Coaches in clubs and schools, and players who train at home, need a partner that serves table tennis balls for an hour without tiring. The product is a serving robot that stands on the table, with a small hand remote. It is sold from a sports catalogue.

It stands with its back at the end line and must reach both far corners. It must also play a real service, which bounces on its own half first. Players want topspin, backspin and sidespin, changed from ball to ball. They work it from the far end, by remote or by phone.

It lives indoors. It goes into a cupboard after training, so the ball container must come off by hand. People will pick the robot up by its upper part, whatever the instructions say. When a cracked ball jams it, a coach with one screwdriver should be able to get the ball out from above.

| Need | Target or limit |
|---|---|
| Volume | 3,000 a year |
| Balls | 40 mm, 2.7 g (ITTF); 200 in one load |
| Rate | up to 80 a minute; 30 a minute when every ball has a new aim and spin |
| Ball speed | 3 to 13 m/s |
| Spin | up to 40 turns/s, about any axis across the flight, at any of these speeds |
| Aim | 20° to each side; 15° down to 25° up |
| Height at which the ball leaves | 250 to 400 mm above the table |
| Room in use, with all movement | 660 long, 270 wide, 460 mm high |
| Mass, empty | 5 kg at most |
| Supply | outside adapter, 24 V, 4 A |
| Catalogue price | under 500 euros |

## Design

**Where the balls wait, and how they get up**

Two hundred balls of 33.5 cm³, packed to 60%, need 11.2 litres and weigh 0.54 kg. A hopper on the head would make the aiming drives swing that shifting load. I put it low and behind, on a fixed base, and lift the balls to the head.

A drop-through disc could meter the balls but not lift them. A star rotor with four pockets can do both: it pushes each ball into a closed duct, and the whole column moves up by one. At 24 rpm that is 96 balls a minute. The duct holds about a dozen balls, only 0.3 N of weight, so friction in the bends is what counts. A 0.5 N m worm gear motor gives 0.5 / 0.0445 = 11 N at the balls' circle. I estimate that the column needs about 4 N, still to be tested. The worm also holds the column when the power is off.

The duct has a 43 mm bore and bends of 45 mm radius. Balls arch over a hopper's throat, so two spring-wire arms on the rotor reach up through it. Rotor, bowl and the lower part of the duct are acetal, for low friction.

**Aiming a head with balls running through it**

The balls must pass through every aiming joint. The pan joint is therefore a hollow turret in two 50 x 65 x 7 bearings, 46 mm apart. The ball sets their size, not the load. Above it an elbow turns the duct forward. A hose across the tilt joint would load the drive and could fold, so I leave an open gap between elbow and barrel. It is 14 mm at mid-tilt and about 24 mm on its wide side at the ends of travel, well under a ball.

For the drives I compare geared servos with plain steppers. The price decides for steppers with optical home switches, each with a brass pinion on moulded acetal teeth, 5:1. Pan and roll share one pinion, and all three large bearings are the same.

- **Pan:** about 1.4 kg at a 90 mm radius of gyration is 0.011 kg m². Reaching 120°/s in 0.1 s takes 0.24 N m; the drive is rated at 0.6.
- **Tilt:** 1.15 kg at 70 mm, to 90°/s in 0.1 s, takes 0.09 N m of 0.28. At half current it holds 0.27 N m, enough for an imbalance of 24 mm; the head's own is still to be worked out. The wheels sit 43 mm ahead of the axis, so the tilt and roll motors go behind it.
- **Roll:** 0.35 kg at 45 mm, to 200°/s in 0.1 s, takes 0.025 N m of 0.14.

The masses are estimates.

**Spin about any axis**

Two wheels at different speeds give speed and spin, but about one axis only. Three fixed wheels would give every axis without a roll joint. Three 30 W motors take 90 of the adapter's 96 W, though, and the feeder alone may draw 0.32 A x 24 V = 7.7 W. So I use two wheels on a barrel that rolls ±90°. Either wheel can be the faster, so that covers the full circle, and a flat ribbon on a drum can follow it without a slip ring.

At 13 m/s and 40 turns/s the faster tread runs at 13 + π x 0.04 x 40 = 18 m/s. On a 46 mm wheel that is 7,500 rpm. A motor of 400 rpm per volt reaches 9,600 unloaded, and I rate it at 9,000. The gap between treads is 37 mm, so each silicone tread takes 1.5 mm of squeeze. A spring leaf holds the next ball back.

**Standing up, and being picked up**

The head hangs 73 mm ahead of the front feet: 1.15 kg x 73 = 84 kg mm. The base, 2.2 kg some 120 mm behind them, gives about 260, so the robot stands even without its hopper.

When someone lifts it by the neck, base, hopper and balls hang about 180 mm behind the pan axis: 34 N x 0.18 m = 6 N m. A plastic mast would have to grow thick just where the column is slim. I use a bracket of 3 mm steel instead, with its legs spread to screws 55 mm apart, on tall ribs of the chassis. Yoke, cradle, barrel and pan housing are glass-filled nylon.

**Making 3,000 a year**

At this volume moulding suits the shells, the ball track and the gears. It asks for draft, even walls of about 2.4 mm and halves that part on the duct's centre plane. The hopper is clear polycarbonate, so that the player sees the level; the covers are ABS. Bracket and motor plate are laser-cut, since 3,000 pieces would have to carry a press tool. Pinions are hobbed and pins turned. Motors, bearings, sensors, speaker, switch and socket are bought.

**Leads, assembly and service**

Three leads climb beside the riser, tied to bracket and yoke, with slack at the tilt joint. The controller has Bluetooth, because a phone must reach it too. The main board sits on a hatch in the floor, which can hang 70 mm down while still plugged in.

Assembly goes upward: chassis, feeder and duct, pan unit, housing, hatch with board, rotor. Then come yoke, column covers, the finished cradle with its barrel, the pivot pins, head shells and neck. The hopper turns 14° under three catches and clicks behind a 0.7 mm bump. With it off and one screw out, rotor and exit guide lift out and the bowl lies open.

**Check against the brief**

- **Load of 200 balls:** to be tested. Level with the rim the hopper holds about 11 litres, so the last balls form a slight heap. If they roll off, the rim must be raised.
- **Rate:** 96 a minute by the feeder's speed, if every pocket fills: to be tested. With new settings, the longest move is 180° of roll, 0.9 s plus 0.1 s of ramp; one feed step adds 0.63 s. That is within 2 s; whether the wheels settle at a new speed in that time, above all a lower one, is to be tested.
- **Speed and spin:** the top end is met on tread speed; slip is to be tested. At 3 m/s without spin the wheels turn at only 1,250 rpm. With 40 turns/s the slower wheel should stand still at 5 m/s, and run backwards at 840 rpm at 3 m/s. The motors have no position sensors, so slow balls, above all with full spin, are to be tested. At standstill such a motor gives its driver nothing to steer by, so full spin near 5 m/s counts as missed, and so does 3 / (π x 0.04) = 24 turns/s at 3 m/s: the wheel motors need position sensors and drivers that read them. The drum has no width for more cores, so these drivers must sit on the barrel, where their room is to be checked.
- **Aim:** ±22° for 20°, 20° down for 15°, 30° up for 25°: met. From the pan axis the far corners lie at 18°.
- **Service over its own half:** slow ones to be tested, fast ones missed. The outlet stands about 580 mm in from the end line. At 20° down and 3 m/s the ball bounces some 360 mm before the net and should clear it; at 5 m/s it bounces some 230 mm before it and rises too little. Fast ones need an outlet nearer the end line, where the hopper stands: are slow services enough for the buyer?
- **Remote and phone from the far end:** radio range to be tested.
- **Outlet height:** 295 to 362 mm over the tilt range, within 250 to 400: met.
- **Room:** about 598 x 236 x 418 mm with all movement, within 660 x 270 x 460: met.
- **Mass:** 4.4 kg estimated, of 5 allowed: met on paper; to be weighed.
- **Supply:** to be tested. With both wheels at their 1.45 A limit and the feeder at its own, 19 W are left for everything else. The tilt and roll motors take about 12 of them while they move; whether 7 W do for the pan motor, boards and light has to be worked out.
- **Hopper off by hand:** met once it is empty; its throat has no shutter, so balls left in it would spill. It needs one that clears the stirring arms, still to be worked out.
- **An hour of serving:** heat in the head to be tested. It has no fan: air enters round the elbow and leaves by six slots in the back shell. If that is too little, a fan must go in.
- **Picked up by the upper part:** missed, for the neck and the tilt joint. The bracket sees about 125 MPa. Plain DC01 may yield at 140, too close for a jerk, so the bracket is cut from S355MC, for a margin of 355 / 125 = 2.8; a hard jerk is to be tested. The neck's shells hang on the yoke by two ABS tongues of 16 x 1.7 mm; whether these stand it is to be tested. If they break, the robot drops, so the shells must be screwed to the yoke instead, at points still to be worked out for a jerk. Held by the head itself, the tilt drive gives way and the head turns to the end of its travel; what it then bears on is to be tested. Yoke and cradle need tilt stops that carry the whole robot, still to be worked out. Of the changes that this list calls for, the model below doesn't have these yet: the neck's screws to the yoke, the tilt stops, the wheel motors' sensors with their drivers, the flaps in the duct, the hopper's shutter and an outlet nearer the end line. The first five hold up its release, as does the buyer's answer on services.
- **Jams:** met in the feeder, once the hopper has been emptied by hand; missed in the duct. It has no flap, so a ball crushed in a bend means taking the robot apart. Each bend needs one that the same screwdriver opens from above; how to reach them, the upper inside head and neck, the lower under the pan bracket, has to be worked out.
- **Price:** not costed yet, which must be done before release. Steppers, moulded teeth and shared bearings and pinions serve it; 36 moulded shapes work against it.

Two more points stay open. The tall mast will nod when the head stops, at an estimated 11 Hz, still to be tested. If that spoils the aim, the feeder must wait: at 30 balls a minute 0.37 s is free. The wheels are not balanced, which shakes the head at 7,500 rpm. Each must be balanced with its tread on; where its hub can take or lose weight has to be worked out.

design.py (build123d, millimetres) builds the pieces and their assembly, and ends with product, the parts list, where each made piece names the folder of its shop programs. Its other words: bodies: what moves as one, the first standing still; joins: how the copies of a body hold; joints: a tree, each at 0 in the pose drawn; loose: taken away before the rest moves; couples: gears, screws, belts and cables; cables: drawn only; order: each copy with the way it comes from, and how far; show: about six seconds of the product at work; beside: lies by the product; bends: pressed aside as the other moves; carries: the load of its use; yearly: how many are made in a year; spec: the ratings, loads, sizes and flows of such a product; turn: leaves its place by turning; drives: what moves each axis; tools: tool points with their payload. Part 1 of 4:

FILE: design.py
"""Tabletop table tennis serving robot with its remote: feeder, pan, tilt, roll and two throw wheels."""

import math
from functools import cache

from build123d import *


X, Y, Z = Vector(1, 0, 0), Vector(0, 1, 0), Vector(0, 0, 1)

# Mouldings, gears and screws
WALL = 2.4
DRAFT = 0.7
LEAN = math.tan(math.radians(DRAFT))
SHUT_OFF = 4  # the lean of an edge at which a mould's halves shut on each other
COVE, RIB_COVE, SEAT_COVE = WALL / 2, WALL / 4, 0.4  # radii of inside corners: between walls, at a rib's root, where another piece's edge sits
GATE_FLAT = 0.4  # taken off a face that fits, so that a gate's stub clears the next piece
SKIN = 1.6  # left under a cored boss
MODULE, PRESSURE_ANGLE, BACKLASH, GEAR_PLAY = 1, 20, 0.1, 0.15  # backlash of each gear; play added to each centre distance
TINY, SMALL, MEDIUM, LARGE = 1.8, 2.2, 2.9, 3.5  # thread-forming screws, ISO 7049
PILOT = {TINY: 1.4, SMALL: 1.75, MEDIUM: 2.3, LARGE: 2.8}
BOSS = {TINY: 4.2, SMALL: 4.8, MEDIUM: 6.2, LARGE: 7.2}
WELL = {SMALL: 4.9, MEDIUM: 6.6, LARGE: 7.8}
WELL_WALL, WELL_FLOOR = 1.6, 2
TIE_W, TIE_T, TIE_HOLE = 2.5, 1, 3.5  # cable ties

# Ball passage: ITTF ball of 40
BALL, BORE, BEND = 40, 43, 45  # bore and centre-line radius
DUCT = BORE / 2 + 2.3

PAN, PAN_TRAVEL, PAN_STOP = 14, 22, 25
TILT, TILT_TRAVEL = 5, 25  # the head stands at the middle of -20 to +30
ROLL, ROLL_TRAVEL, ROLL_STOP = 60, 90, 95

# Base: rows of height, width, front, back, corner radius
BASE_ROWS = [(0, 180, -9, 301, 42), (123, 166, -3, 295, 38), (133, 150, 5, 287, 30)]
BASE_BOW = (8, 3, 0)  # sides, front, back
BASE_BLEND = 5  # on both edges of the deck's chamfer
HEM, DECK = 2, BASE_ROWS[-1][0]
SIDE_ARCH, FRONT_ARCH, ARCH_TOP, ARCH_SLOPE = (53, 250), 50, 12, 9
PANEL = [(36, 0), (50, 58), (88, 98), (256, 116), (264, 0)]
PANEL_PROUD = 0.8
GRILLE_AT, GRILLE_R, GRILLE_SLOTS, GRILLE_PITCH, GRILLE_SLOT = (43, 87), 16, 8, 4, 1.8
SPEAKER_D, SPEAKER_H, SPEAKER_RIM, SPEAKER_Z = 36, 5.5, 1.2, 128
PORT_Z, SOCKET_X, SWITCH_X = 48, -20, 16
SOCKET_HOLE, SWITCH_CUT = 12.4, (19.4, 13.2)  # 5.5 x 2.5 barrel socket, 21 x 15 rocker switch
ROCKER_SWING = 20
HOUSING_SCREWS = [(64, 112), (-64, 112), (58, 260), (-58, 260)]
HOUSING_SEAT = 111

# Chassis
FLOOR = 10
FLOOR_TOP, CHASSIS_RIM = FLOOR + WALL, 20
GIRDER_TOP, GIRDER_T = 35.5, 1.5
FEET = [(60, 18), (-60, 18), (56, 278), (-56, 278)]
MAIN_BOARD, MAIN_BOARD_AT, MAIN_BOARD_HOLES = (100, 84), (0, 125, 17), (92, 76)
BOARD_T = 1.6
HATCHWAY, HATCH, HATCH_HOLES = (104, 88), (112, 108), (88, 97)  # the main board comes out on the hatch
HATCH_DROP = 70  # the leads let it hang this far down, to be plugged in
MAIN_PLUGS = {"supply": (31, 22), "feeder": (-28, 31), "roll": (-35, -37), "head": (-21.5, -37), "tilt": (-8, -37), "pan": (-42, -29), "pan sensor": (-28.5, -29), "speaker": (-15, -29)}

# Column: rows of height, half width, depth to the front, depth to the back
COLUMN_ROWS = [(8, 43, 62, 52), (28, 44, 64, 53), (48, 45, 66, 54), (68, 46, 68, 55), (88, 47, 69, 56), (108, 50, 70, 57),
               (128, 53, 71, 59), (148, 59, 72, 63), (168, 67, 73, 69), (188, 71.5, 74, 73), (208, 73, 74, 74), (228, 73.5, 74.5, 74.5)]
CHIN_ROWS = [(14, 47, 36), (230, 100, 98)]  # height, half width, depth
CHIN_EDGE, COLUMN_TOP, COLUMN_RIB, COLUMN_EDGE = 8, 218, 160, 1.2
COLUMN_SCREWS = [(53, -26, 187), (-53, -26, 187), (44, -20, 147), (-44, -20, 147)]

# Neck
NECK_FOOT, NECK_R = COLUMN_TOP + 0.6, 71
NECK_LEAN, NECK_TOP_R, NECK_TOP_DROP, NECK_GAP = 33, 67, 62, 1.5
NECK_LIP = 0.8  # blunts its upper edge and the mouths of its screw wells
NECK_SCREWS = [(14, 55, 231), (12, 44, 258)]
NECK_TONGUE, NECK_TONGUE_Z = (16, 1.7, 26), 221  # width, thickness and place of its tip

# Head
HEAD_R, HEAD_AHEAD, HEAD_Z = 96, 55, 322
RING_OUT, RING_IN, OUTLET = 60, 51, 25
RING_BACK, RING_SEAT, FACE_CREST = 70, 72, 80  # ahead of the head's centre
APERTURE = 48.9
CAP_R, CAP_GROOVE, CAP_TIP, CAP_TIP_ANGLE = 32, 26.3, 41, 38
CAP_HOOK_W, CAP_BARB, CAP_HOOK_ANGLES, CAP_PEG_R, CAP_PEG = 6, 0.55, (45, 135, 225, 315), 27.2, 2.4
SLOT_HALF, SLOT_TOP, SLOT_AHEAD = 26.5, 2, 5  # for the elbow
VENT_Z, VENT_PITCH, VENTS, VENT = 14, 5.5, 6, (44, 2.4)  # in the back of the head
SHELL_SCREW_R, SHELL_SCREW_ANGLES, SHELL_POST = 85.5, (25, 155, 205, 335), 18.5
LIGHT_BOARD_R, LIGHT_BOARD_SPAN, LIGHT_BOARD_T = (51, 60), 67, 1
LIGHT_SCREW_R, LIGHT_SCREW_ANGLES, LIGHT_LEAD_R, LIGHT_LEAD_ANGLES = 55, (27, 153), 57.5, (145, 142)
LAMP_WINDOW_R, LAMP_WINDOWS, LAMP_WINDOW_SPAN = (52.7, 58), (57, 90, 123), 31.6

# Hopper: rows as for the base; the funnel is radius and height about the feeder's axis
HOPPER_ROWS = [(125, 175, 110, 410, 42), (346, 218, 89, 446, 50)]
HOPPER_BOW, HOPPER_WALL = (7, 7, 12), 2.6
BAND_PROUD, BAND_FRONT, BAND_BACK = 2, 33, 10
FUNNEL = [(70, 133), (71, 143), (100, 162), (290, 198)]
SPIGOT_R, SPIGOT_FOOT = 65.6, 127
FIN_X, FIN_Y, FIN_CORNER = 46, (320, 411), 8
CATCH_R, FRONT_CATCHES, CATCH_SIZE = 83.5, (-47, -133), (22, 13, 6.6)
REAR_CATCH = 90
CATCH_STEM, LUG_R, LUG_W, LUG_T = 128.6, 81, 14, 2.4
FACET_R, FACET_TOP = 97, 179
BAYONET, DETENT = 14, 0.7  # the turn that locks the hopper and the bump that keeps it so
TONGUE_X, TONGUE_Y, TONGUE_SLIT = (-12, -7.5), (6.5, 25), 1  # the spring tongue under the bump, about the rear catch

# Feeder
FEED_Y, BALL_CIRCLE, POCKETS, FIRST_POCKET = 189, 44.5, 4, 37
FEED_SKEW = math.degrees(math.asin(BALL_CIRCLE / FEED_Y))  # the channel is tangent to the balls' circle
BOWL_Z, BOWL_R, BOWL_TOP, SPOUT = 38, 66.3, 84, 70
BOWL_FLOOR = BOWL_Z + WALL
BOWL_SCREWS = [(62.7, 43.9), (-58.6, 49.2), (-46, -61), (76.5, -35)]
RAIL_X, RAIL_Y = 26, (6, 58)
ROTOR_R, ROTOR_Z, ROTOR_WALL, TOWER_R, TOWER_TOP = 64, (52, 69), 2.2, 20, 97
COVER_BORE, GUIDE_R, GUIDE_BORE, GUIDE_ROOF = ROTOR_R + 0.6, 65.5, 62.9, (255, 380)  # rotor and guide lift out through the deck
GUIDE_KEY_R, GUIDE_KEY_ANGLE, KEY_HOLE = 67.8, -50, 6
STIRRER_R, STIRRER_ANGLE, STIRRER_WIRE = 13.5, -30, 2.5
STIRRER_EYE, STIRRER_HOOK, STIRRER_TAIL, STIRRER_ARM = 3.75, 3, 9, 95
STIRRER_BEND, STIRRER_RISE, STIRRER_CURL = 5, 70, 190  # the radius of knee and tip, and their angles
GEARBOX, GEARBOX_END, GEARBOX_HOLES = (46, 32, 25), 14.5, [(-25, -9), (-25, 9), (8, -9), (8, 9)]
FEED_SHAFT, FEED_FLAT, FEED_SHAFT_OUT = 6, 5.5, 14
HUB_FLATS, HUB_H, HUB_SEAT_R, ROTOR_WELL = 14, 10.5, 5, 16
CHANNEL_Z = BOWL_FLOOR + BORE / 2
CHANNEL_END = math.sqrt(FEED_Y**2 - BALL_CIRCLE**2) - SPOUT - 1
CHANNEL_TOP, CHANNEL_FOOT = 109, (31, 68)

# 6810 bearing, 50 x 65 x 7, and its spiral retaining ring
JOURNAL, SEAT, BEARING_W, BEARING_COVE = 25, 32.5, 7, 0.3  # the cove is the largest that its corners clear
RING_GROOVE, RING_T = 24.35, 0.9
WAVE_R, WAVE_T, WAVES, WAVE_ROOM = (25.25, 27.5), 0.5, 4, 1.7  # the wave washer over the pan bearings is 3.1 high when free

# Steppers: side, length, hole square, screw, thread depth, shaft length, corner, end caps; NEMA 17, 14 and 11
PAN_MOTOR, TILT_MOTOR, ROLL_MOTOR = (42.3, 34, 31, 3, 4.5, 22, 4.5, 8), (35, 28, 26, 3, 4.5, 18, 4, 7), (28, 32, 23, 2.5, 3.5, 20, 2.5, 7)
MOTOR_PILOT, MOTOR_SHAFT, MOTOR_FLAT = 22, 5, 4.5
PINION_W, PINION_HUB = 6.5, 12
SENSOR_REACH, SENSOR_EAR = 15, 1.6  # from its screw to its lens

# Pan joint
PAN_TEETH, PINION_TEETH, PAN_MOTOR_ANGLE = 90, 18, 134
BRACKET_T, BRACKET_TOP, BRACKET_BEND = 3, 107, 3
BRACKET_LEGS, BRACKET_Y, BRACKET_HEEL = (-67, 60), (32, 76), 104  # the legs spread back from the level face to the heel
BRACKET_FOOT, BRACKET_TOE, BRACKET_SEAT = 13, 6, 36
PAN_LEG_R, PAN_LEG_ANGLES, PAN_LEG_D, PAN_LEG_TOP = 39.5, (61, 207, 314), 7, 123.6
PAN_SENSOR_AT, BRACKET_TIE, BRACKET_TIE_SPAN = (20, 41), (-8, 69), 13
PAN_GEAR_Z, PAN_BEARINGS, TURRET_TOP, TURRET_PEG_Z = (110, 116), (119, 165), 208, 198
PAN_RING = PAN_BEARINGS[1] + BEARING_W + WAVE_ROOM

# Tilt joint, about the head's centre
TILT_TEETH, TILT_PINION_TEETH, TILT_MOTOR_ANGLE = 80, 16, 50
MOUTH, CHEEK_X, CHEEK_R, CHEEK_BACK = 14.5, (40, 47), 6.5, 22.5
ARM_X, PIVOT_SEAT, PIVOT_D, PIVOT_CLIP, PIVOT_HEAD = 47.4, 49, 6, 5, 2
PULLER_THREAD, PULLER_DRILL = 5.5, 8  # depths of the M3 hole by which a pivot pin is drawn out
SECTOR_X, SECTOR_SCREWS, SECTOR_PEG = (25, 31), [(26, 20.3), (50, 3)], (36, 7.5)
TILT_WALL_X, TILT_SENSOR_X, TILT_SENSOR_AT = 36, 38, (1, 53)
VISOR_R, VISOR_SPAN, VISOR_W = 85, (-21, 25), 27
SLEEVE_Z = (186 - HEAD_Z, TURRET_TOP - HEAD_Z)
CLAMP_SLIT, YOKE_TIES = 0.5, (-78, -53)

# Roll joint and wheels, distances ahead of the head's centre
ROLL_TEETH, ROLL_MOTOR_ANGLE, ROLL_LUG_ANGLE, ROLL_LUG_R = 90, 135, 300, 52
ROLL_BEARING, CRADLE_V, ROLL_GEAR_V, ROLL_MOTOR_V = 2, (8, 10.5), (11.5, 17), -2
CRADLE_R, CRADLE_Z, CRADLE_COVE = 90, (-72, 66), 0.9
KEEPER_R, KEEPER_ANGLES = 35.6, (102, 215, 330)
ROLL_SENSOR_AT = (-58, -25)
DRUM_R, DRUM_RIM, DRUM_V, DRUM_FLANGE, DRUM_WINDOW = (66.5, 68.2), 80, (19.5, 38), 1.9, 6
DRUM_ARMS, DRUM_ARM_W, DRUM_SCREW_R, DRUM_SPIGOT = (55, 125, 235, 305), 10, 35.5, 0.8
TROUGH_R, TROUGH_FOOT, TROUGH_SPAN, TROUGH_V = (81.8, 84.2), 85, (217, 316), 37  # the fixed wall on which the ribbon unrolls
RIBBON_T, RIBBON_PITCH, RIBBON_CORES, RIBBON_TURN = 1.1, 1.27, (3, 3, 3, 2), 264  # its loop stands at this angle when the roll is 0
RIBBON_GRIP, LIGHT_GRIP = (87.3, 328, 300, 1.2), (85, 161, 170, 1.05)  # slots in the cradle: radius, closed end, open end, width
LIGHT_FORK = (74.5, 153, 47)  # radius, angle and tip
HEAD_BOARD = [(-70, -43), (-70, -52), (-52, -70), (52, -70), (70, -52), (70, -43)]
HEAD_BOARD_HOLES, HEAD_BOARD_V = [(-64, -48.5), (64, -48.5), (0, -65.5)], 3.5
HEAD_PLUGS = {"wheel 1": (-54.5, -47), "wheel 2": (-45, -47), "beam receiver": (-54, -55), "beam emitter": (-47, -63), "tilt sensor": (-46.5, -55), "main": (45, -63), "roll sensor": (55, -47), "light": (47, -47)}
WHEEL_V, WHEEL_D, WHEEL_W, WHEEL_GAP, TREAD = 43, 46, 18, 37, 5
WHEEL_Z = (WHEEL_D + WHEEL_GAP) / 2
PLATE_X, PLATE_T, PLATE_V, PLATE_Z = 27, 3, (24, 55), 15
PLATE_TIE_V, PLATE_TIE_SPAN = 35.5, 10
OUTRUNNER_D, OUTRUNNER_H, STUD, STUD_FLAT = 27.9, 25, 6, 5.4
OUTRUNNER_HOLES = [(8, 0), (-8, 0), (0, 9.5), (0, -9.5)]
FLARE_R, FLARE_V = 23.8, 1.8  # the lip and the end of the barrel's lead-in, which stays outside the elbow's bore at the highest tilt
NOSE_R, NOSE_SHOULDER, BUSH_R, BUSH_W = 27, 28.4, 29.5, 4
LEAF_AT, LEAF_T, LEAF_W, LEAF_BEND = (-28, 47.5), 0.2, 6, 1.5
LEAF_NOSE, LEAF_RUN = 3, [(6.5, 0), (21, 34), (8, -40)]  # length and heading of each straight
BALL_WAITS, BALL_SAG, THROW, THROW_RISE = 17, 2.1, 450, 2  # the next ball lies on the bore's floor behind the leaf

# Remote
REMOTE, REMOTE_BOW, REMOTE_CORNER, REMOTE_WALL = (46, 116, 15.5), (1, 4, 3), 7, 1.8
REMOTE_SHOULDER, REMOTE_SWELL = 11.5, 1.3  # the case is widest here, and bevelled above
REMOTE_TOP, KEY_D, KEY_TOP = (14.3, 16.3), 8, 17.4
KEYS = [(x, y) for y in (39, 25, 11, -3, -17, -28) for x in (-11.3, 0, 11.3)]
LAMP_Y, REMOTE_WELL_FLOOR = 49, 1
REMOTE_BOARD, REMOTE_BOARD_Z, REMOTE_BOARD_T = (38, 104), 9.3, 1.2
REMOTE_SCREWS = [(x, y) for y in (48, -48) for x in (-14, 14)]
DOOR, DOOR_Y, DOOR_H, DOOR_SCREW = (28, 50), -16, 3.3, 20.5
DOOR_PLAY = (0.2, 0.55)  # at its sides, and at its ends, where the gate's stub stands


def polar(r, angle, centre=(0, 0)):
    return centre[0] + r * math.cos(math.radians(angle)), centre[1] + r * math.sin(math.radians(angle))


def facing(at, way, across=None):
    return Plane(origin=at, z_dir=way, x_dir=across).location


# Frames of the links
FEEDER = Pos(0, FEED_Y, 0) * Rot(0, 0, -FEED_SKEW)
CHANNEL = Rot(0, 0, -FEED_SKEW)
TURRET = Rot(0, 0, PAN)
YOKE = TURRET * Pos(0, -HEAD_AHEAD, HEAD_Z)
MID = Rot(-TILT, 0, 0)
HEAD = YOKE * MID
BARREL = HEAD * Rot(0, ROLL, 0)
HANDSET = Pos(260, -79, 0) * Rot(0, 0, -2)
BACK_LEAN = (BASE_ROWS[0][3] - BASE_ROWS[1][3]) / BASE_ROWS[1][0]
PORTS = facing((0, BASE_ROWS[0][3] - BACK_LEAN * PORT_Z, PORT_Z), (0, 1, BACK_LEAN), X)
CATCHES = [Pos(0, FEED_Y, DECK) * Rot(0, 0, a) * Pos(CATCH_R, 0, 0) for a in (*FRONT_CATCHES, REAR_CATCH)]
STIRRERS = [Rot(0, 0, STIRRER_ANGLE + a) * Pos(STIRRER_R, 0, TOWER_TOP) for a in (0, 180)]
WHEELS = [facing((PLATE_X, -WHEEL_V, s * WHEEL_Z), -X, Y) for s in (1, -1)]

PAN_MOTOR_AT = polar((PAN_TEETH + PINION_TEETH) * MODULE / 2 + GEAR_PLAY, PAN_MOTOR_ANGLE)
TILT_MOTOR_AT = polar((TILT_TEETH + TILT_PINION_TEETH) * MODULE / 2 + GEAR_PLAY, TILT_MOTOR_ANGLE)
ROLL_MOTOR_AT = polar((ROLL_TEETH + PINION_TEETH) * MODULE / 2 + GEAR_PLAY, ROLL_MOTOR_ANGLE)
PAN_MOUNT = Pos(*PAN_MOTOR_AT, BRACKET_TOP - BRACKET_T) * Rot(0, 0, 180 - FEED_SKEW)
TILT_MOUNT = facing((TILT_WALL_X, *TILT_MOTOR_AT), -X, (0, *polar(1, TILT_MOTOR_ANGLE + 180)))
ROLL_MOUNT = Plane.XZ.location * Pos(*ROLL_MOTOR_AT, ROLL_MOTOR_V) * Rot(0, 0, ROLL_MOTOR_ANGLE + 180)
SHELL_SCREWS = [polar(SHELL_SCREW_R, a) for a in SHELL_SCREW_ANGLES]
DRUM_SCREWS = [polar(DRUM_SCREW_R, a) for a in DRUM_ARMS]
BRACKET_SCREWS = [(x + s * (BRACKET_FOOT - 5), y) for x, s in zip(BRACKET_LEGS, (-1, 1)) for y in (BRACKET_Y[0] + 10, BRACKET_HEEL - 7)]
CHANNEL_SCREWS = [polar(BEND + DUCT + 3.4, a, (BEND, CHANNEL_Z + BEND)) for a in (190, 250)] + [(y, CHANNEL_Z + DUCT + 3.4) for y in (58, CHANNEL_END - 8)]
SPEAKER_SCREWS = [polar(SPEAKER_D / 2 + 2.8, a, GRILLE_AT) for a in (150, 330)]
ELBOW_CENTRE = (HEAD_AHEAD - BEND, -HEAD_AHEAD * math.tan(math.radians(TILT)) - BEND * math.tan(math.radians(45 - TILT / 2)))
YOKE_SCREWS = [*((HEAD_AHEAD + y, TURRET_PEG_Z - HEAD_Z) for y in (-31, 31)), (74, -2), polar(BEND + DUCT + 5, 78, ELBOW_CENTRE), polar(BEND - DUCT - 3.4, 52, ELBOW_CENTRE)]


def square(pitch, other=None):
    return [(x * pitch / 2, y * (other or pitch) / 2) for x in (-1, 1) for y in (-1, 1)]


def spot(frame, *point):
    return (frame * Pos(*point)).position


def aim(frame, way):
    return spot(frame, *way) - frame.position


# ---------------------------------------------------------------- features that many pieces share


def figure(steps):
    """A flat face through points; a pair of points is an arc through the first to the second."""
    here, edges = Vector(steps[0]), []
    for step in [*steps[1:], steps[0]]:
        arc = isinstance(step[0], tuple)
        there = Vector(step[1] if arc else step)
        if (there - here).length > 1e-6:
            edges.append(Edge.make_three_point_arc(here, Vector(step[0]), there) if arc else Edge.make_line(here, there))
        here = there
    face = Face(Wire(edges))
    return face if face.normal_at().Z > 0 else -face


def fan(inner, outer, start, end):
    """A piece of a ring."""
    mid = (start + end) / 2
    return figure([polar(outer, start), (polar(outer, mid), polar(outer, end)), polar(inner, end), (polar(inner, mid), polar(inner, start))])


def turned(profile, plane=Plane.XY):
    """A profile of radius and height, revolved about the plane's normal."""
    return plane.location * Solid.revolve(Plane.XZ * figure(profile), 360, Axis.Z)


def prism(face, plane, depth, draft=0):
    """A face on a plane, extruded along its normal (or against it), narrowing by the draft."""
    with BuildPart() as solid:
        extrude(plane.location * (face if depth > 0 else -face), amount=abs(depth), taper=draft)
    return solid.part


def rod(at, way, d, length):
    return Solid.make_cylinder(d / 2, length, Plane(at, z_dir=way))


def boss(tip, way, d, length):
    """A drafted boss, d at its tip, that widens along the way to its root."""
    return Solid.make_cone(d / 2, d / 2 + length * LEAN, length, Plane(tip, z_dir=way))


def pin(mouth, way, d, length):
    """A drafted hole, d at its mouth, that narrows along the way."""
    return Solid.make_cone(d / 2, d / 2 - length * LEAN, length, Plane(mouth, z_dir=way))


def pilot(mouth, way, screw, depth):
    """The cored hole for a thread-forming screw, with a lead-in."""
    r, grip = PILOT[screw] / 2, min(depth, 2 * screw + 1)
    deeper = [(r - (depth - grip) * LEAN, depth)] if depth > grip else []
    return turned([(0, 0), (r + 0.3, 0), (r, 0.3), (r, grip), *deeper, (0, depth)], Plane(mouth, z_dir=way))


def blade(tip, way, across, width, thick, length, spread=0):
    """A drafted rib, width x thick at its tip, that grows along the way to its root."""
    plane, grow = Plane(tip, x_dir=across, z_dir=way), 2 * length * LEAN
    return Solid.make_loft([Wire.make_rect(width, thick, plane), Wire.make_rect(width + grow + spread, thick + grow, plane.offset(length))], ruled=True)


def pocket(floor, way, across, width, thick, depth):
    """What is cored out of a piece: a blade with round corners."""
    room = blade(floor, way, across, width, thick, depth)
    return room.fillet(RIB_COVE, room.edges() - room.faces().sort_by(Axis(floor, way))[-1].edges())


def block(low, high):
    return Solid.make_box(*(Vector(high) - Vector(low)), Plane(origin=low))


def inside_corners(part, level=None, axis=Axis.Z):
    """The sharp inside edges of a part: all of them, or those that lie on a level of the axis."""
    def on_level(edge):
        return level is None or all(abs((edge @ t).dot(axis.direction) - level) < 0.01 for t in (0, 0.5, 1))

    def hollow(edge, first, second):
        own = next(e for e in first.edges() if e.is_same(edge))
        return first.normal_at(own @ 0.5).cross(second.normal_at(own @ 0.5)).dot(own % 0.5) < -0.5

    sides = {}
    for face in part.faces():
        for edge in filter(on_level, face.edges()):
            sides.setdefault(edge, []).append(face)
    return ShapeList(edge for edge, faces in sides.items() if len(faces) == 2 and hollow(edge, *faces))


def well(end, way, screw, length, wall=WELL_WALL):
    """The outside of a sunk screw seat that ends on another piece's boss."""
    return boss(end, way, WELL[screw] + 2 * wall, length)


def well_bore(end, way, screw, length, floor=WELL_FLOOR):
    return [boss(Vector(end) + way * floor, way, WELL[screw], length), rod(end, way, screw + 0.3, floor)]


def socket_ring(end, way, screw):
    """The rim on a well's end that centres the boss."""
    return turned([(BOSS[screw] / 2 + 0.15, 0), (WELL[screw] / 2 + WELL_WALL, 0), (WELL[screw] / 2 + WELL_WALL - 0.1, 1.5), (BOSS[screw] / 2 + 0.5, 1.5)], Plane(end, z_dir=way))


def seat_profile(floor, way):
    """The bore for a 6810 bearing: a land that grips, then a lead-in."""
    return [(SEAT - 0.02, floor), (SEAT - 0.02, floor + way * 2.9), (SEAT + 0.05, floor + way * (BEARING_W - 0.5)), (SEAT + 0.4, floor + way * BEARING_W)]


def bowed(z, width, front, back, corner, bow, inset=0):
    """A level outline with bowed sides and ends and round corners."""
    half, front, back, (side, nose, tail) = width / 2 - inset, front + inset, back - inset, bow
    a, b, c, d = (half - side, front + nose), (half - side, back - tail), (side - half, back - tail), (side - half, front + nose)
    middle = (front + back) / 2
    face = figure([a, ((half, middle), b), ((0, back), c) if tail else c, ((-half, middle), d), ((0, front), a)])
    return Pos(0, 0, z) * face.fillet_2d(corner - inset, face.vertices())


def between(rows, z):
    """The row at a height, on the straight through the first two."""
    t = (z - rows[0][0]) / (rows[1][0] - rows[0][0])
    return [a + (b - a) * t for a, b in zip(rows[0], rows[1])]


def faired(rows):
    """Two rows to each step, on the smooth curve that the given ones guide."""
    before, after = [[2 * a - b for a, b in zip(*pair)] for pair in (rows[:2], rows[:-3:-1])]
    guide = [before, *rows, after]
    weights = ((1 / 6, 4 / 6, 1 / 6, 0), (1 / 48, 23 / 48, 23 / 48, 1 / 48))
    return [[sum(w * v for w, v in zip(weight, column)) for column in zip(*guide[k:k + 4])] for k in range(len(rows) - 1) for weight in weights] + [rows[-1]]


def stack(faces, ruled=True):
    return Solid.make_loft([f.outer_wire() for f in faces], ruled)


def rounded(width, height, r):
    with BuildSketch() as outline:
        RectangleRounded(width, height, r)
    return outline.face()


def hexagon(across):
    return figure([polar(across / math.sqrt(3), a) for a in range(0, 360, 60)])


def gear(teeth, count=None, rim=0):
    """Involute teeth with one on +x: a whole gear, or a sector of so many teeth on a rim of that inner radius."""
    pitch = teeth * MODULE / 2
    base, root, tip = pitch * math.cos(math.radians(PRESSURE_ANGLE)), pitch - 1.25 * MODULE, pitch + MODULE
    start, steps = max(base, root), []
    mid = (2 * start + tip) / 3

    def involute(r):
        return math.tan(a := math.acos(base / max(r, base))) - a

    def flank(r, angle, side):
        return polar(r, angle + side * math.degrees((math.pi * MODULE / 2 - BACKLASH) / (2 * pitch) + involute(pitch) - involute(r)))

    for k in range(count or teeth):
        a = (k - (count or 0) // 2) * 360 / teeth
        steps += [flank(root, a, -1), flank(start, a, -1), (flank(mid, a, -1), flank(tip, a, -1)), flank(tip, a, 1), (flank(mid, a, 1), flank(start, a, 1)), flank(root, a, 1)]
    if count:
        end = count * 180 / teeth
        steps += [polar(root, end), polar(rim, end), (polar(rim, 0), polar(rim, -end)), polar(root, -end)]
    return figure(steps)


def duct(path, radius):
    """A round passage along a path in the plane x = 0."""
    with BuildPart() as tube:
        with BuildSketch(Plane(path @ 0, x_dir=-X, z_dir=path % 0)):
            Circle(radius)
        sweep(path=path)
    return tube.part


def bevelled_end(at, way, inner, outer):
    """What is taken off a tube's end: a lead-in inside and a bevel outside."""
    mid = (inner + outer) / 2
    return turned([(0, -1.2), (inner - 1, -1.2), (mid, 0), (outer + 1, -1.2), (outer + 1, 6), (0, 6)], Plane(at, z_dir=way))


def half_lugs(places, threaded):
    """The lugs that screw two half ducts together on the plane x = 0, the spigots that centre them, and their holes."""
    if threaded:
        return ([boss((9, *p), -X, BOSS[MEDIUM], 9) for p in places], [rod((1, *p), -X, 4.6, 2) for p in places],
                [pilot((-1, *p), X, MEDIUM, 8.4) for p in places])
    return ([boss((3, *p), -X, 7, 3) for p in places], [],
            [rod((0, *p), X, MEDIUM + 0.3, 3) for p in places] + [rod((0, *p), X, 4.8, 1.4) for p in places])


# ---------------------------------------------------------------- base and column


@cache
def base_body(inset=0):
    foot, shoulder, deck = BASE_ROWS
    body = stack([bowed(*foot, BASE_BOW, inset), bowed(*between(BASE_ROWS, shoulder[0] - inset / 3), BASE_BOW, inset), bowed(deck[0] - inset, *deck[1:], BASE_BOW, inset / 2)])
    return body.fillet(BASE_BLEND - inset, [edge for edge in body.edges() if abs((edge @ 0).Z - (edge @ 1).Z) < 0.1 < (edge @ 0).Z])


def base_arches():
    """The room under the hem and under the arches at the sides and the front."""
    a, b = SIDE_ARCH
    with BuildPart() as below:
        add(block((-150, -60, -40), (150, 350, HEM)))
        with BuildSketch(Plane.YZ) as side:
            Polygon((a, HEM - 1), (b, HEM - 1), (b - ARCH_SLOPE, ARCH_TOP), (a + ARCH_SLOPE, ARCH_TOP), align=None)
            fillet(side.vertices().group_by(Axis.Y)[-1], 6)
        extrude(amount=150, both=True)
        with BuildSketch(Plane.XZ.offset(-20)):
            Polygon((-FRONT_ARCH, HEM - 1), (FRONT_ARCH, HEM - 1), (FRONT_ARCH - ARCH_SLOPE, ARCH_TOP), (ARCH_SLOPE - FRONT_ARCH, ARCH_TOP), align=None)
        extrude(amount=80)
    return below.part


@cache
def column_body(side, inset=0):
    """The column's body for the front (side -1) or back (side 1) cover."""
    sections, rows = [], faired(COLUMN_ROWS)
    for k, (z, width, front, back) in enumerate(rows):
        low, high = rows[max(k - 1, 0)], rows[min(k + 1, len(rows) - 1)]
        slope = (high[1] - low[1]) / (high[0] - low[0])
        plane = Plane((0, 0, z), x_dir=-side * Y, z_dir=Z)
        sections.append(Wire([Edge.make_ellipse((back if side > 0 else front) - inset, width - inset * math.hypot(1, slope), plane)]))
    return Solid.make_loft(sections)


@cache
def chin_body(inset=0):
    """The leaning surface that cuts the crease across the column's front, rounded at its foot."""
    (z0, w0, d0), (z1, w1, d1) = CHIN_ROWS
    planes = Plane((0, 0, z0 + inset), x_dir=X, z_dir=(0, LEAN, 1)), Plane((0, 0, z1))
    body = Solid.make_loft([Wire([Edge.make_ellipse(w - inset, d - inset, p)]) for p, w, d in zip(planes, (w0, w1), (d0, d1))], ruled=True)
    body = body.fillet(CHIN_EDGE - inset, body.faces().sort_by(Axis.Z)[0].edges())
    return body


def column_span(side):
    """The half space of a cover, between rims that have draft."""
    low = [(0, 0), (-100, 0)] if side < 0 else [(0, BASE_ROWS[1][0] - 2), (14, DECK - 3), (100, DECK - 3 + 86 * LEAN)]
    return prism(figure([*low, (side * 100, COLUMN_TOP - 100 * LEAN), (0, COLUMN_TOP)]), Plane.YZ.offset(-100), 200)


def column_rim(cover):
    """The outer edge of a cover's top."""
    return cover.faces().sort_by(Axis.Z)[-1].edges().sort_by(SortBy.LENGTH)[-1]


def port_holes():
    at, (w, h) = PORTS.position, SWITCH_CUT
    return [boss(at + Vector(SOCKET_X, -6, 0), Y, SOCKET_HOLE, 50), blade(at + Vector(SWITCH_X, -6, 0), Y, X, w, h, 50)]


def make_base_housing():
    under = DECK - WALL
    stems = [spot(c, 1.5, 0, CATCH_STEM - DECK) for c in CATCHES]
    with BuildPart() as panel:
        with BuildSketch(Plane.YZ) as outline:
            Polygon(*PANEL, align=None)
            fillet(outline.vertices().sort_by(Axis.Y)[2:4], 45)
        extrude(amount=100, both=True)
        add(base_body(-PANEL_PROUD), mode=Mode.INTERSECT)
    with BuildPart() as housing:
        add(base_body())
        add(panel.part)
        add(base_body(WALL), mode=Mode.SUBTRACT)
        add([base_arches(), column_body(1, -0.5)], mode=Mode.SUBTRACT)
        # under the deck: screw bosses, the speaker's seat and the pads of the catches
        add([boss((*p, HOUSING_SEAT), Z, BOSS[LARGE], under - HOUSING_SEAT + 0.5) for p in HOUSING_SCREWS])
        r, rim = SPEAKER_D / 2, SPEAKER_Z - SPEAKER_RIM + 0.2  # short of the speaker's rim, so that the screws clamp it
        add(turned([(r - 1.8, under + 0.5), (r - 1.6, SPEAKER_Z), (r + 0.15, SPEAKER_Z), (r + 0.3, rim), (r + 1.3, rim), (r + 1.4, under + 0.5)], Plane((*GRILLE_AT, 0))))
        add([boss((*p, rim), Z, 5.2, under - rim + 0.5) for p in SPEAKER_SCREWS])
        add([boss(p, Z, 9.4, under - CATCH_STEM + 0.5) for p in stems])
        # on the deck: the stops of the hopper's bayonet
        add([c * blade((-7.5, -LUG_W / 2 - 1.1, 2), -Z, X, 7, 1.6, 2.5) for c in CATCHES])
        # the rear lug presses a tongue of the deck down as it turns in, and clicks in behind the tongue's bump
        (left, right), (tip, root), edge = TONGUE_X, TONGUE_Y, LUG_W / 2
        bump = figure([(edge, -0.5), (edge, 0), (edge + DETENT, DETENT), (edge + DETENT + 0.5, DETENT), (edge + 3.4, 0), (edge + 3.4, -0.5)])
        add(CATCHES[2] * prism(bump, Plane.YZ.offset(left), right - left))
        with BuildSketch(Plane(CATCHES[2])):
            with Locations(((left + right) / 2, root)):
                Rectangle(right - left + 2 * TONGUE_SLIT, root - tip + TONGUE_SLIT, align=(Align.CENTER, Align.MAX))
                Rectangle(right - left, root - tip, align=(Align.CENTER, Align.MAX), mode=Mode.SUBTRACT)
        extrude(amount=-WALL, mode=Mode.SUBTRACT)
        add(FEEDER * guide_keyway(under, 4), mode=Mode.SUBTRACT)
        add([pilot((*p, HOUSING_SEAT), Z, LARGE, DECK - SKIN - HOUSING_SEAT) for p in HOUSING_SCREWS], mode=Mode.SUBTRACT)
        add([pilot((*p, rim), Z, SMALL, 4.8) for p in SPEAKER_SCREWS], mode=Mode.SUBTRACT)
        add([rod(p, Z, 6.1, DECK - CATCH_STEM) for p in stems] + [c * rod((2, 6.5, 0), -Z, 2.2, WALL) for c in CATCHES], mode=Mode.SUBTRACT)
        with BuildSketch(Plane.XY.offset(DECK)):
            with Locations((0, FEED_Y)):
                Circle(SPIGOT_R + 0.4)
            for k in range(GRILLE_SLOTS):
                x = (k - (GRILLE_SLOTS - 1) / 2) * GRILLE_PITCH
                with Locations((GRILLE_AT[0] + x, GRILLE_AT[1])):
                    SlotCenterToCenter(2 * on_sphere(x, GRILLE_R - GRILLE_SLOT / 2), GRILLE_SLOT, rotation=90)
        extrude(amount=-WALL, mode=Mode.SUBTRACT)
        add(port_holes(), mode=Mode.SUBTRACT)
    return housing.part


def chassis_posts():
    return [tuple(spot(FEEDER, *p, 0))[:2] for p in BOWL_SCREWS] + [tuple(spot(CHANNEL, s * CHANNEL_FOOT[0], CHANNEL_FOOT[1], 0))[:2] for s in (1, -1)]


def about_main_board(pitches):
    return [(MAIN_BOARD_AT[0] + x, MAIN_BOARD_AT[1] + y) for x, y in square(*pitches)]


def girders():
    """The runs of the tall ribs that carry the mast: from the front feet under the pan bracket to the housing's screws, and across."""
    (left_front, left_back, right_front, right_back), posts = BRACKET_SCREWS, chassis_posts()
    front_wells, back_wells = HOUSING_SCREWS[:2], HOUSING_SCREWS[2:]
    beside = [(left_back[0], y) for _, y in (front_wells[1], back_wells[1])]
    return [[FEET[0], right_front, right_back, front_wells[0], posts[3], posts[0], back_wells[0]], [FEET[1], left_front, beside[1], back_wells[1]], [beside[0], front_wells[1], posts[2]]]


def rib(start, end, top, thick):
    """It stands on the chassis floor."""
    a, b = Vector(*start, top), Vector(*end, top)
    return blade((a + b) / 2, -Z, b - a, (b - a).length + thick, thick, top - FLOOR - 1)


def make_chassis():
    def outline(z, inset):
        return bowed(*between(BASE_ROWS, z), BASE_BOW, WALL + inset)

    stands = [(p, BOWL_Z, LARGE) for p in chassis_posts()] + [(p, BRACKET_SEAT, LARGE) for p in BRACKET_SCREWS]
    below = [(p, 11, LARGE) for p in FEET] + [(p, 7.8, MEDIUM) for p in about_main_board(HATCH_HOLES)]
    hatchway = Plane((*MAIN_BOARD_AT[:2], FLOOR))
    with BuildPart() as chassis:
        add(stack([outline(FLOOR, 0.3), outline(CHASSIS_RIM, 0.3)]))
        add(stack([outline(FLOOR_TOP, 2.5), outline(CHASSIS_RIM, 1.8)]), mode=Mode.SUBTRACT)
        fillet(inside_corners(chassis.part, FLOOR_TOP), COVE)
        add(blade((0, -19.5, FLOOR - 1), Z, X, 92, 40, CHASSIS_RIM), mode=Mode.SUBTRACT)  # clears the column
        add([boss((*p, top), -Z, BOSS[screw], top - FLOOR - 1) for p, top, screw in stands])
        add([boss((*p, FLOOR + deep + SKIN), -Z, BOSS[screw], deep) for p, deep, screw in below])
        add(prism(rounded(HATCHWAY[0] + 3.2, HATCHWAY[1] + 3.2, 5), hatchway, 6.5, DRAFT))
        add([well((*p, HOUSING_SEAT), -Z, LARGE, HOUSING_SEAT - FLOOR - 1) for p in HOUSING_SCREWS])
        add([socket_ring((*p, HOUSING_SEAT), Z, LARGE) for p in HOUSING_SCREWS])
        add([blade((x, 214, FLOOR + 8), -Z, Y, 78, 1.3, 7) for x in (-28, 36)])  # floor ribs
        add([rib(a, b, GIRDER_TOP, GIRDER_T) for run in girders() for a, b in zip(run, run[1:])])
        add(rib(*BRACKET_SCREWS[::2], GIRDER_TOP - 6, GIRDER_T))  # lower, under the channel
        fillet(inside_corners(chassis.part, FLOOR_TOP), RIB_COVE)
        add([pilot((*p, top), -Z, screw, min(top - FLOOR - 1.4, 11)) for p, top, screw in stands], mode=Mode.SUBTRACT)
        add([pin((*p, FLOOR), Z, 4.4, top - FLOOR - 12.5) for p, top, _ in stands], mode=Mode.SUBTRACT)
        add([pilot((*p, FLOOR), Z, screw, deep) for p, deep, screw in below], mode=Mode.SUBTRACT)
        add([cut for p in HOUSING_SCREWS for cut in well_bore((*p, HOUSING_SEAT), -Z, LARGE, HOUSING_SEAT)], mode=Mode.SUBTRACT)
        add(prism(rounded(*HATCHWAY, 3.4), hatchway, 7, -DRAFT), mode=Mode.SUBTRACT)
    return chassis.part


def make_board_hatch():
    x, y, top = MAIN_BOARD_AT
    under = Plane((x, y, FLOOR - WALL))
    with BuildPart() as hatch:
        with BuildSketch(under):
            RectangleRounded(*HATCH, 8)
            with Locations(*square(*HATCH_HOLES)):
                Circle(MEDIUM / 2 + 0.2, mode=Mode.SUBTRACT)
            with GridLocations(8, 32, 9, 2):  # vents
                SlotOverall(26, 2.6, rotation=90, mode=Mode.SUBTRACT)
        extrude(amount=WALL)
        add([boss((*p, top), -Z, BOSS[MEDIUM], top - FLOOR + 1) for p in about_main_board(MAIN_BOARD_HOLES)])
        add([pilot((*p, top), -Z, MEDIUM, 8.4) for p in about_main_board(MAIN_BOARD_HOLES)], mode=Mode.SUBTRACT)
    return hatch.part


def column_rib(side):
    """The rib with which a cover bears on the pan housing."""
    return blade((0, side * 30, COLUMN_RIB), side * Y, X, 22, 1.3, 50, 14)


def make_column_front():
    with BuildPart() as fittings:
        add([boss(p, -Y, BOSS[MEDIUM], 45) for p in COLUMN_SCREWS])
        add([blade((x + math.copysign(12, x), y - 2, z), -Y, X, 20, 1.1, 40) for x, y, z in COLUMN_SCREWS])
        add(column_rib(-1))
        hook = BRACKET_TOP - BRACKET_T - 1.1
        add(blade((0, -35, hook), -Y, X, 20, 1.6, 40, 14))  # hooks under the pan bracket
        add([blade((x, -43, hook), -Y, Z, 6, 1.1, 32, 26) for x in (-7, 7)])  # its gussets
        add(column_body(-1, WALL / 2), mode=Mode.INTERSECT)
        add(chin_body(WALL / 2), mode=Mode.INTERSECT)
        add(pan_housing_outside(), mode=Mode.SUBTRACT)
    with BuildPart() as pilots:
        add([pilot(p, -Y, MEDIUM, 40) for p in COLUMN_SCREWS])
        add(column_body(-1, SKIN), mode=Mode.INTERSECT)
    with BuildPart() as room:
        add(column_body(-1, WALL))
        add(chin_body(WALL), mode=Mode.INTERSECT)
    with BuildPart() as cover:
        add(column_body(-1))
        add(chin_body(), mode=Mode.INTERSECT)
        add(room.part, mode=Mode.SUBTRACT)
        add(column_span(-1), mode=Mode.INTERSECT)
        fillet(column_rim(cover), COLUMN_EDGE)
        add(fittings.part)
        add(pilots.part, mode=Mode.SUBTRACT)
    return cover.part


def make_column_back():
    with BuildPart() as fittings:
        add([well(p, Y, MEDIUM, 100) for p in COLUMN_SCREWS])
        add([socket_ring(p, -Y, MEDIUM) for p in COLUMN_SCREWS])
        add(column_rib(1))
        add(column_body(1, WALL / 2), mode=Mode.INTERSECT)
        add(pan_housing_outside(), mode=Mode.SUBTRACT)
    with BuildPart() as cover:
        add(column_body(1))
        add(column_body(1, WALL), mode=Mode.SUBTRACT)
        add(column_span(1), mode=Mode.INTERSECT)
        fillet(column_rim(cover), COLUMN_EDGE)
        add(fittings.part)
        fillet(inside_corners(cover.part).filter_by_position(Axis.Z, COLUMN_RIB - 2, COLUMN_RIB + 2), RIB_COVE)
        add([cut for p in COLUMN_SCREWS for cut in well_bore(p, Y, MEDIUM, 100)], mode=Mode.SUBTRACT)
    return cover.part


# ---------------------------------------------------------------- neck and head


def sphere(r, at=(0, 0, 0), way=Y):
    """A ball with its poles along the way."""
    return turned([(0, -r), ((r, 0), (0, r))], Plane(at, z_dir=way, x_dir=(0, 0, -1) if way != Z else -X))


@cache
def neck_body(inset=0):
    top = Pos(0, -HEAD_AHEAD, HEAD_Z) * Rot(NECK_LEAN, 0, 0) * Pos(0, 0, inset / 4 - NECK_TOP_DROP)
    rings = (NECK_R, Pos(0, 0, NECK_FOOT - 1 - inset / 4)), (NECK_TOP_R, top)
    return Solid.make_loft([place * Rot(0, 0, 180) * Wire.make_circle(r - inset) for r, place in rings], ruled=True)


def neck_span():
    """The half space of a neck half, over a rim that has draft."""
    return prism(figure([(0, NECK_FOOT), (90, NECK_FOOT + 90 * LEAN), (90, 340), (0, 340)]), Plane.XZ.offset(-100), 200)


def neck_hollow():
    return sphere(HEAD_R + NECK_GAP, (0, -HEAD_AHEAD, HEAD_Z), Z)


def neck_half(threaded):
    """A neck half on +x. The screws come from the other half, whose wells reach across the seam."""
    places = [(x if threaded else -x, y, z) for x, y, z in NECK_SCREWS]
    width, thick, tip = NECK_TONGUE
    with BuildPart() as fittings:
        if threaded:
            add([boss(p, X, BOSS[MEDIUM], 50) for p in places])
        else:
            add([well(p, X, MEDIUM, 70) for p in places])
            add([socket_ring(p, -X, MEDIUM) for p in places])
        add(blade((tip, 0, NECK_TONGUE_Z), X, Y, width, thick, 50))
        add(blade((tip + 9, 0, NECK_TONGUE_Z + 3.5), X, Z, 7, 1.1, 40))
        add(neck_body(WALL / 2), mode=Mode.INTERSECT)
    with BuildPart() as holes:
        if threaded:
            add([pilot(p, X, MEDIUM, 40) for p in places])
            add(neck_body(SKIN), mode=Mode.INTERSECT)
        else:
            add([cut for p in places for cut in well_bore(p, X, MEDIUM, 70)])
    with BuildPart() as half:
        add(neck_body())
        add(neck_body(WALL), mode=Mode.SUBTRACT)
        add(neck_span(), mode=Mode.INTERSECT)
        add(neck_hollow(), mode=Mode.SUBTRACT)
        chamfer(half.faces().filter_by(GeomType.SPHERE).edges().sort_by(SortBy.LENGTH)[-1], NECK_LIP)
        add(fittings.part)
        add(holes.part, mode=Mode.SUBTRACT)
        if not threaded:
            fillet(half.faces().sort_by(SortBy.AREA)[-1].inner_wires().edges(), NECK_LIP / 2)  # the wells' mouths
    return half.part


def make_neck_right():
    return neck_half(True)


def make_neck_left():
    with BuildPart() as half:
        mirror(neck_half(False), Plane.YZ)
    return half.part


def on_sphere(r, radius=HEAD_R):
    return math.sqrt(radius**2 - r**2)


def sphere_arc(r0, r1, radius):
    """The arc of a profile along a sphere, from one distance from its axis to another."""
    a0, a1 = (math.degrees(math.acos(r / radius)) for r in (r0, r1))
    return polar(radius, (a0 + a1) / 2), polar(radius, a1)


def head_openings(side):
    """The caps' holes with their key notches, and the slot for the elbow, in the front (-1) or back (1) shell."""
    with BuildPart() as slot:
        with BuildSketch(Plane.XZ.offset(4 * side)):
            with Locations((0, SLOT_TOP - 70)):
                RectangleRounded(2 * SLOT_HALF, 140, 9)
        extrude(amount=-124 if side > 0 else SLOT_AHEAD + 4, taper=DRAFT)
    if side < 0:
        slot.part = slot.part & block((-40, -20, -130), (40, 20, -70))
    holes = [rod((s * 84, 0, 0), s * X, 2 * CAP_GROOVE + 0.2, 50) for s in (1, -1)]
    y, z = polar(CAP_PEG_R, CAP_TIP_ANGLE)
    r = CAP_PEG / 2 + 0.15
    notch = figure([(y - 6, z - r - 0.2), (y, z - r), ((y + r, z), (y, z + r)), (y - 6, z + r + 0.2)])
    return [slot.part, *holes, *(prism(notch, Plane.YZ.offset(s * 84), s * 50) for s in (1, -1) if side > 0)]


def shell_ribs(start, way):
    return [blade((x * 1.08, start, z * 1.08), way, (x, 0, z), 9, 1.1, 50) for x, z in SHELL_SCREWS]

def make_head_front():
    inner = HEAD_R - WALL
    back = RING_BACK
    with BuildPart() as fittings:
        add([boss((x, -SHELL_POST, z), -Y, BOSS[MEDIUM], 40) for x, z in SHELL_SCREWS])
        add(shell_ribs(-SHELL_POST - 2, -Y))
        r, angle, tip = LIGHT_FORK
        (x, z), out = polar(r, angle), Vector(Plane.XZ.from_local_coords(polar(1, angle)))
        add(blade((x, -tip, z), -Y, out, 7, 1.2, 20) - blade((x, -tip - 6, z), Y, out, 1, 4, 7))  # a fork that holds the light's leads
        add(sphere(HEAD_R - WALL / 2), mode=Mode.INTERSECT)
    with BuildPart() as pilots:
        add([pilot((x, -SHELL_POST, z), -Y, MEDIUM, 35) for x, z in SHELL_SCREWS])
        add(sphere(HEAD_R - SKIN), mode=Mode.INTERSECT)
    lamps = [polar(LIGHT_SCREW_R, a) for a in LIGHT_SCREW_ANGLES]
    with BuildPart() as shell:
        rebate = on_sphere(2.7, inner)
        add(turned([(HEAD_R, 0), sphere_arc(HEAD_R, RING_OUT + 0.4, HEAD_R), (RING_OUT + 0.3, RING_SEAT), (APERTURE + 0.6, RING_SEAT), (APERTURE, RING_SEAT - 0.6), (APERTURE, back),
                    (on_sphere(back, inner), back), sphere_arc(on_sphere(back, inner), rebate, inner), (inner + 1.2, 2.7), (inner + 1.3, 0)], Plane((0, 0, 0), x_dir=-Z, z_dir=-Y)))
        fillet(inside_corners(shell.part, -RING_SEAT, Axis.Y), SEAT_COVE)
        fillet(inside_corners(shell.part, -back, Axis.Y), COVE)
        add(head_openings(-1), mode=Mode.SUBTRACT)
        add(fittings.part)
        add([boss((x, -back - 4.2, z), Y, BOSS[TINY], 3) for x, z in lamps])
        add(pilots.part, mode=Mode.SUBTRACT)
        add([pilot((x, -back, z), -Y, TINY, 4.2) for x, z in lamps], mode=Mode.SUBTRACT)
        with BuildSketch(Plane.XZ.offset(back)):  # the lamps shine through these windows, far enough behind the ring for an even glow
            add([fan(*LAMP_WINDOW_R, a - LAMP_WINDOW_SPAN / 2, a + LAMP_WINDOW_SPAN / 2) for a in LAMP_WINDOWS])
        extrude(amount=RING_SEAT - back, mode=Mode.SUBTRACT)
    return shell.part


def shell_wells():
    return [(x, -CRADLE_V[0], z) for x, z in SHELL_SCREWS]


def make_head_back():
    inner = HEAD_R - WALL
    with BuildPart() as fittings:
        add([well(p, Y, MEDIUM, 70) for p in shell_wells()])
        add(sphere(HEAD_R - WALL / 2), mode=Mode.INTERSECT)
    with BuildPart() as shell:
        add(turned([(HEAD_R, 0), sphere_arc(HEAD_R, 0, HEAD_R), (0, inner), sphere_arc(0, inner, inner), (inner + 0.05, -2.5), (inner + 1, -2.5), (inner + 1.15, 0)], Plane((0, 0, 0), x_dir=-Z, z_dir=Y)))
        add(head_openings(1), mode=Mode.SUBTRACT)
        with BuildSketch(Plane.XZ):  # the motors' warm air leaves here; it comes in round the elbow
            with Locations(*((0, VENT_Z + k * VENT_PITCH) for k in range(VENTS))):
                SlotOverall(*VENT)
        extrude(amount=-HEAD_R, mode=Mode.SUBTRACT)
        add(fittings.part)
        add([cut for p in shell_wells() for cut in well_bore(p, Y, MEDIUM, 70)], mode=Mode.SUBTRACT)
    return shell.part


def cap_catch():
    """The height of the barbs, just inside the shells."""
    return on_sphere(CAP_GROOVE + CAP_BARB, HEAD_R - WALL) - 0.03


def cap_wedge():
    """The width of a hook and of the slit over its barb."""
    return prism(figure([(CAP_GROOVE + x, y * CAP_HOOK_W / 2) for x, y in ((-3, -1), (3, -1), (3, 1), (-3, 1))]), Plane.XY.offset(cap_catch() - 2), 14, -SHUT_OFF)


def cap_windows():
    """The slits in the ring groove through which the mould forms the barbs."""
    g, catch, high = CAP_GROOVE, cap_catch(), 10
    slit = turned([(g, catch), (g + 0.9, catch), (g + 0.9 + high * math.tan(math.radians(SHUT_OFF)), catch + high), (g - high * LEAN, catch + high)]) & cap_wedge()
    return [Rot(0, 0, a) * slit for a in CAP_HOOK_ANGLES]


def make_side_cap():
    """Along z from the head's centre; its corner points along +x."""
    top, g = HEAD_R, CAP_GROOVE
    catch = cap_catch()
    spread = math.degrees(math.acos((CAP_R - 0.5) / CAP_TIP))
    with BuildPart() as corner:
        with BuildSketch(Plane.XY.offset(82)) as tip:
            Polygon(polar(CAP_R - 0.5, -spread), (CAP_TIP + 0.8, 0), polar(CAP_R - 0.5, spread), (g + 4.6, 0), align=None)
            fillet(tip.vertices().sort_by(Axis.X)[-1], 2.5)
        extrude(amount=12, taper=1)
        add(sphere(HEAD_R + 1.8, way=Z), mode=Mode.INTERSECT)
        add(sphere(HEAD_R, way=Z), mode=Mode.SUBTRACT)
        add(prism(figure([(CAP_R + 1, -4), (CAP_TIP - 3, 0), (CAP_R + 1, 4)]), Plane.XY.offset(82), 12, -1), mode=Mode.SUBTRACT)
    with BuildPart() as hook:
        with BuildSketch(Plane.XZ):
            Polygon((g - 1.05, top - 1.5), (g - 0.9, catch - 1.8), (g - 0.1, catch - 1.8), (g + CAP_BARB, catch - 0.4), (g + CAP_BARB, top - 1.5), align=None)
        revolve(axis=Axis.Z, revolution_arc=20)
        add(Rot(0, 0, 10) * cap_wedge(), mode=Mode.INTERSECT)
    with BuildPart() as cap:
        add(turned([(0, top + 0.3), ((g / 2, top + 0.15), (g - 0.3, top - 0.4)), (g - 0.1, top - 1), (g + 1.3, top - 1), (g + 1.5, top - 0.5), ((30.3, top - 1.6), (CAP_R - 0.1, top - 4.4)),
                    (CAP_R, on_sphere(CAP_R)), sphere_arc(CAP_R, g + 2.4, HEAD_R), (g + 2, top - 2.4), (0, top - 1.9)]))
        add(corner.part)
        add([Rot(0, 0, a - 10) * hook.part for a in CAP_HOOK_ANGLES])
        add(cap_windows(), mode=Mode.SUBTRACT)
        add(boss((CAP_PEG_R, 0, catch), Z, CAP_PEG, top - 1.8 - catch))
    return cap.part


def make_diffuser():
    rim, lip = on_sphere(RING_OUT), FACE_CREST - 3
    with BuildPart() as ring:
        add(turned([(RING_OUT - 0.05, RING_SEAT), (RING_OUT - 0.15, rim - 0.2), ((56, rim + 1.9), (RING_IN + 0.3, lip + 1.4)), (RING_IN + 0.25, lip + 0.1), (RING_IN - 1.5, lip - 0.1), (RING_IN - 1.5, lip - 1.4),
                    (RING_IN + 2, lip - 1), (RING_OUT - 1.5, rim - 1.2), (RING_OUT - 1.4, RING_SEAT)]))
    return ring.part


def make_outlet_face():
    lip, throat, back = FACE_CREST - 3, RING_SEAT, RING_BACK
    ring = throat - BUSH_W - 0.5
    with BuildPart() as hook:
        with BuildSketch(Plane.XZ):
            r = APERTURE - 0.3
            Polygon((r - 1.5, lip + 1), (r - 1.2, back - 1.6), (r - 0.1, back - 1.6), (r + 0.75, back - 0.4), (r + 0.75, back - 0.05), (r, back), (r, lip + 1), align=None)
        extrude(amount=5, both=True)
        add(blade((r, 0, back - 2), Z, Y, 7.8, 6, 11), mode=Mode.INTERSECT)
    with BuildPart() as face:
        add(turned([(RING_IN - 0.1, lip + 0.1), (RING_IN - 0.15, lip + 1.6), ((48.5, FACE_CREST - 0.3), (45, FACE_CREST)), (33, FACE_CREST - 1), ((27.3, FACE_CREST - 3.3), (OUTLET, throat)),
                    (NOSE_R + 0.9, throat), (BUSH_R - 0.9, throat + 2), (BUSH_R - 0.1, throat + 2.4), (BUSH_R + 0.15, throat), (BUSH_R + 0.2, ring + 0.5), (BUSH_R + 0.6, ring), (BUSH_R + 1.9, ring),
                    (BUSH_R + 2.1, lip - 0.6), (44, lip + 0.7), (46, lip - 0.3)]))
        fillet(inside_corners(face.part, lip - 0.6), COVE)
        fillet(inside_corners(face.part).filter_by_position(Axis.Z, throat + 1, throat + 3), SEAT_COVE)
        with PolarLocations(0, 4, 0):
            add(hook.part)
    return face.part


def make_front_bush():
    """It floats between the barrel's shoulder and the outlet face."""
    with BuildPart() as bush:
        with BuildSketch(Plane.XZ) as section:
            with Locations((NOSE_R + 0.2, 0)):
                Rectangle(BUSH_R - NOSE_R - 0.2, BUSH_W, align=Align.MIN)
            chamfer(section.vertices(), 0.55)
        revolve(axis=Axis.Z)
        split(bisect_by=Plane.YZ.offset(BUSH_R - GATE_FLAT), keep=Keep.BOTTOM)
    return bush.part


# ---------------------------------------------------------------- hopper


def funnel_body(inset=0):
    """The hopper's floor about the feeder's axis, down to the spigot."""
    (r0, z0), (r1, z1), (r2, z2), (r3, z3) = FUNNEL
    w = inset
    foot = [(0, SPIGOT_FOOT - 3 * bool(w)), (SPIGOT_R - 0.1 - w, SPIGOT_FOOT - 3 * bool(w)), (SPIGOT_R - 0.9 * w, z0 + w / 4), (r0 - w * 1.3, z0 + 1.6 * w)]
    with BuildPart() as funnel:
        with BuildSketch(Plane.XZ) as section:
            Polygon(*foot, (r1 - w, z1 + 0.55 * w), (r2 - w / 3, z2 + 1.02 * w), (r3, z3 + 1.02 * w), (r3, 400), (0, 400), align=None)
            fillet([v for v in section.vertices() if abs(v.X - r2) < 2], 45 - w)
            fillet([v for v in section.vertices() if abs(v.Y - z1) < 2], 4 + w)
        revolve(axis=Axis.Z)
    return Pos(0, FEED_Y, 0) * Rot(0, 0, 90) * funnel.part


@cache
def hopper_body(inset=0):
    top = HOPPER_ROWS[1][0] + 5 * bool(inset)
    front, back = HOPPER_ROWS[1][2:4]
    slope = (BAND_FRONT - BAND_BACK) / (back - front)

    def tub(grow):
        return stack([bowed(*between(HOPPER_ROWS, z), HOPPER_BOW, inset - grow) for z in (HOPPER_ROWS[0][0] - 5, top)])

    with BuildPart() as band:
        add(tub(BAND_PROUD))
        split(bisect_by=Plane((0, front, HOPPER_ROWS[1][0] - BAND_FRONT + 1.3 * inset), z_dir=(0, -slope, 1)))
    with BuildPart() as body:
        add(tub(0))
        add(funnel_body(inset), mode=Mode.INTERSECT)
        # a flat at each front corner gives the fingers room over the catch
        add([Pos(0, FEED_Y, 0) * Rot(0, 0, a) * prism(figure([(FACET_R - 2 - inset, 140), (150, 140), (150, FACET_TOP + 12 + 1.1 * inset), (FACET_R - inset, FACET_TOP + inset)]), Plane.XZ.offset(-45), 90)
             for a in FRONT_CATCHES], mode=Mode.SUBTRACT)
        add(band.part)
    return body.part


def lug_planes():
    """The tops of the bayonet lugs, which fall to the right, the left and the back."""
    return [Plane(spot(catch, -10, 0, LUG_T), x_dir=Z.cross(way), z_dir=Z + way * 2 * LEAN) for catch, way in zip(CATCHES, (X, -X, Y))]


def make_hopper():
    y0, y1 = FIN_Y
    with BuildPart() as fins:
        for s in (1, -1):
            add(blade((s * FIN_X, (y0 + y1) / 2, DECK + 2), Z, Y, y1 - y0, 1.6, 56, 8))
        fillet(fins.edges().filter_by(Axis.X).group_by(Axis.Z)[0], FIN_CORNER)
        add(hopper_body(HOPPER_WALL / 2), mode=Mode.SUBTRACT)
    with BuildPart() as hopper:
        add(hopper_body())
        add(hopper_body(HOPPER_WALL), mode=Mode.SUBTRACT)
        fillet(inside_corners(hopper.part).filter_by_position(Axis.Z, FUNNEL[1][1], FUNNEL[3][1]), COVE)  # round the floor and at the finger flats
        fillet(inside_corners(hopper.part, DECK), SEAT_COVE)
        add(fins.part)
        fillet(inside_corners(hopper.part).filter_by_position(Axis.Y, y0, y1).filter_by_position(Axis.Z, DECK, FUNNEL[3][1]), RIB_COVE)
        lug = block((FUNNEL[0][0] - 1.5 - CATCH_R, -LUG_W / 2, 0), (LUG_R - CATCH_R - 0.5, LUG_W / 2, 4))
        add([(catch * lug).split(top, Keep.BOTTOM) for catch, top in zip(CATCHES, lug_planes())])
    return hopper.part
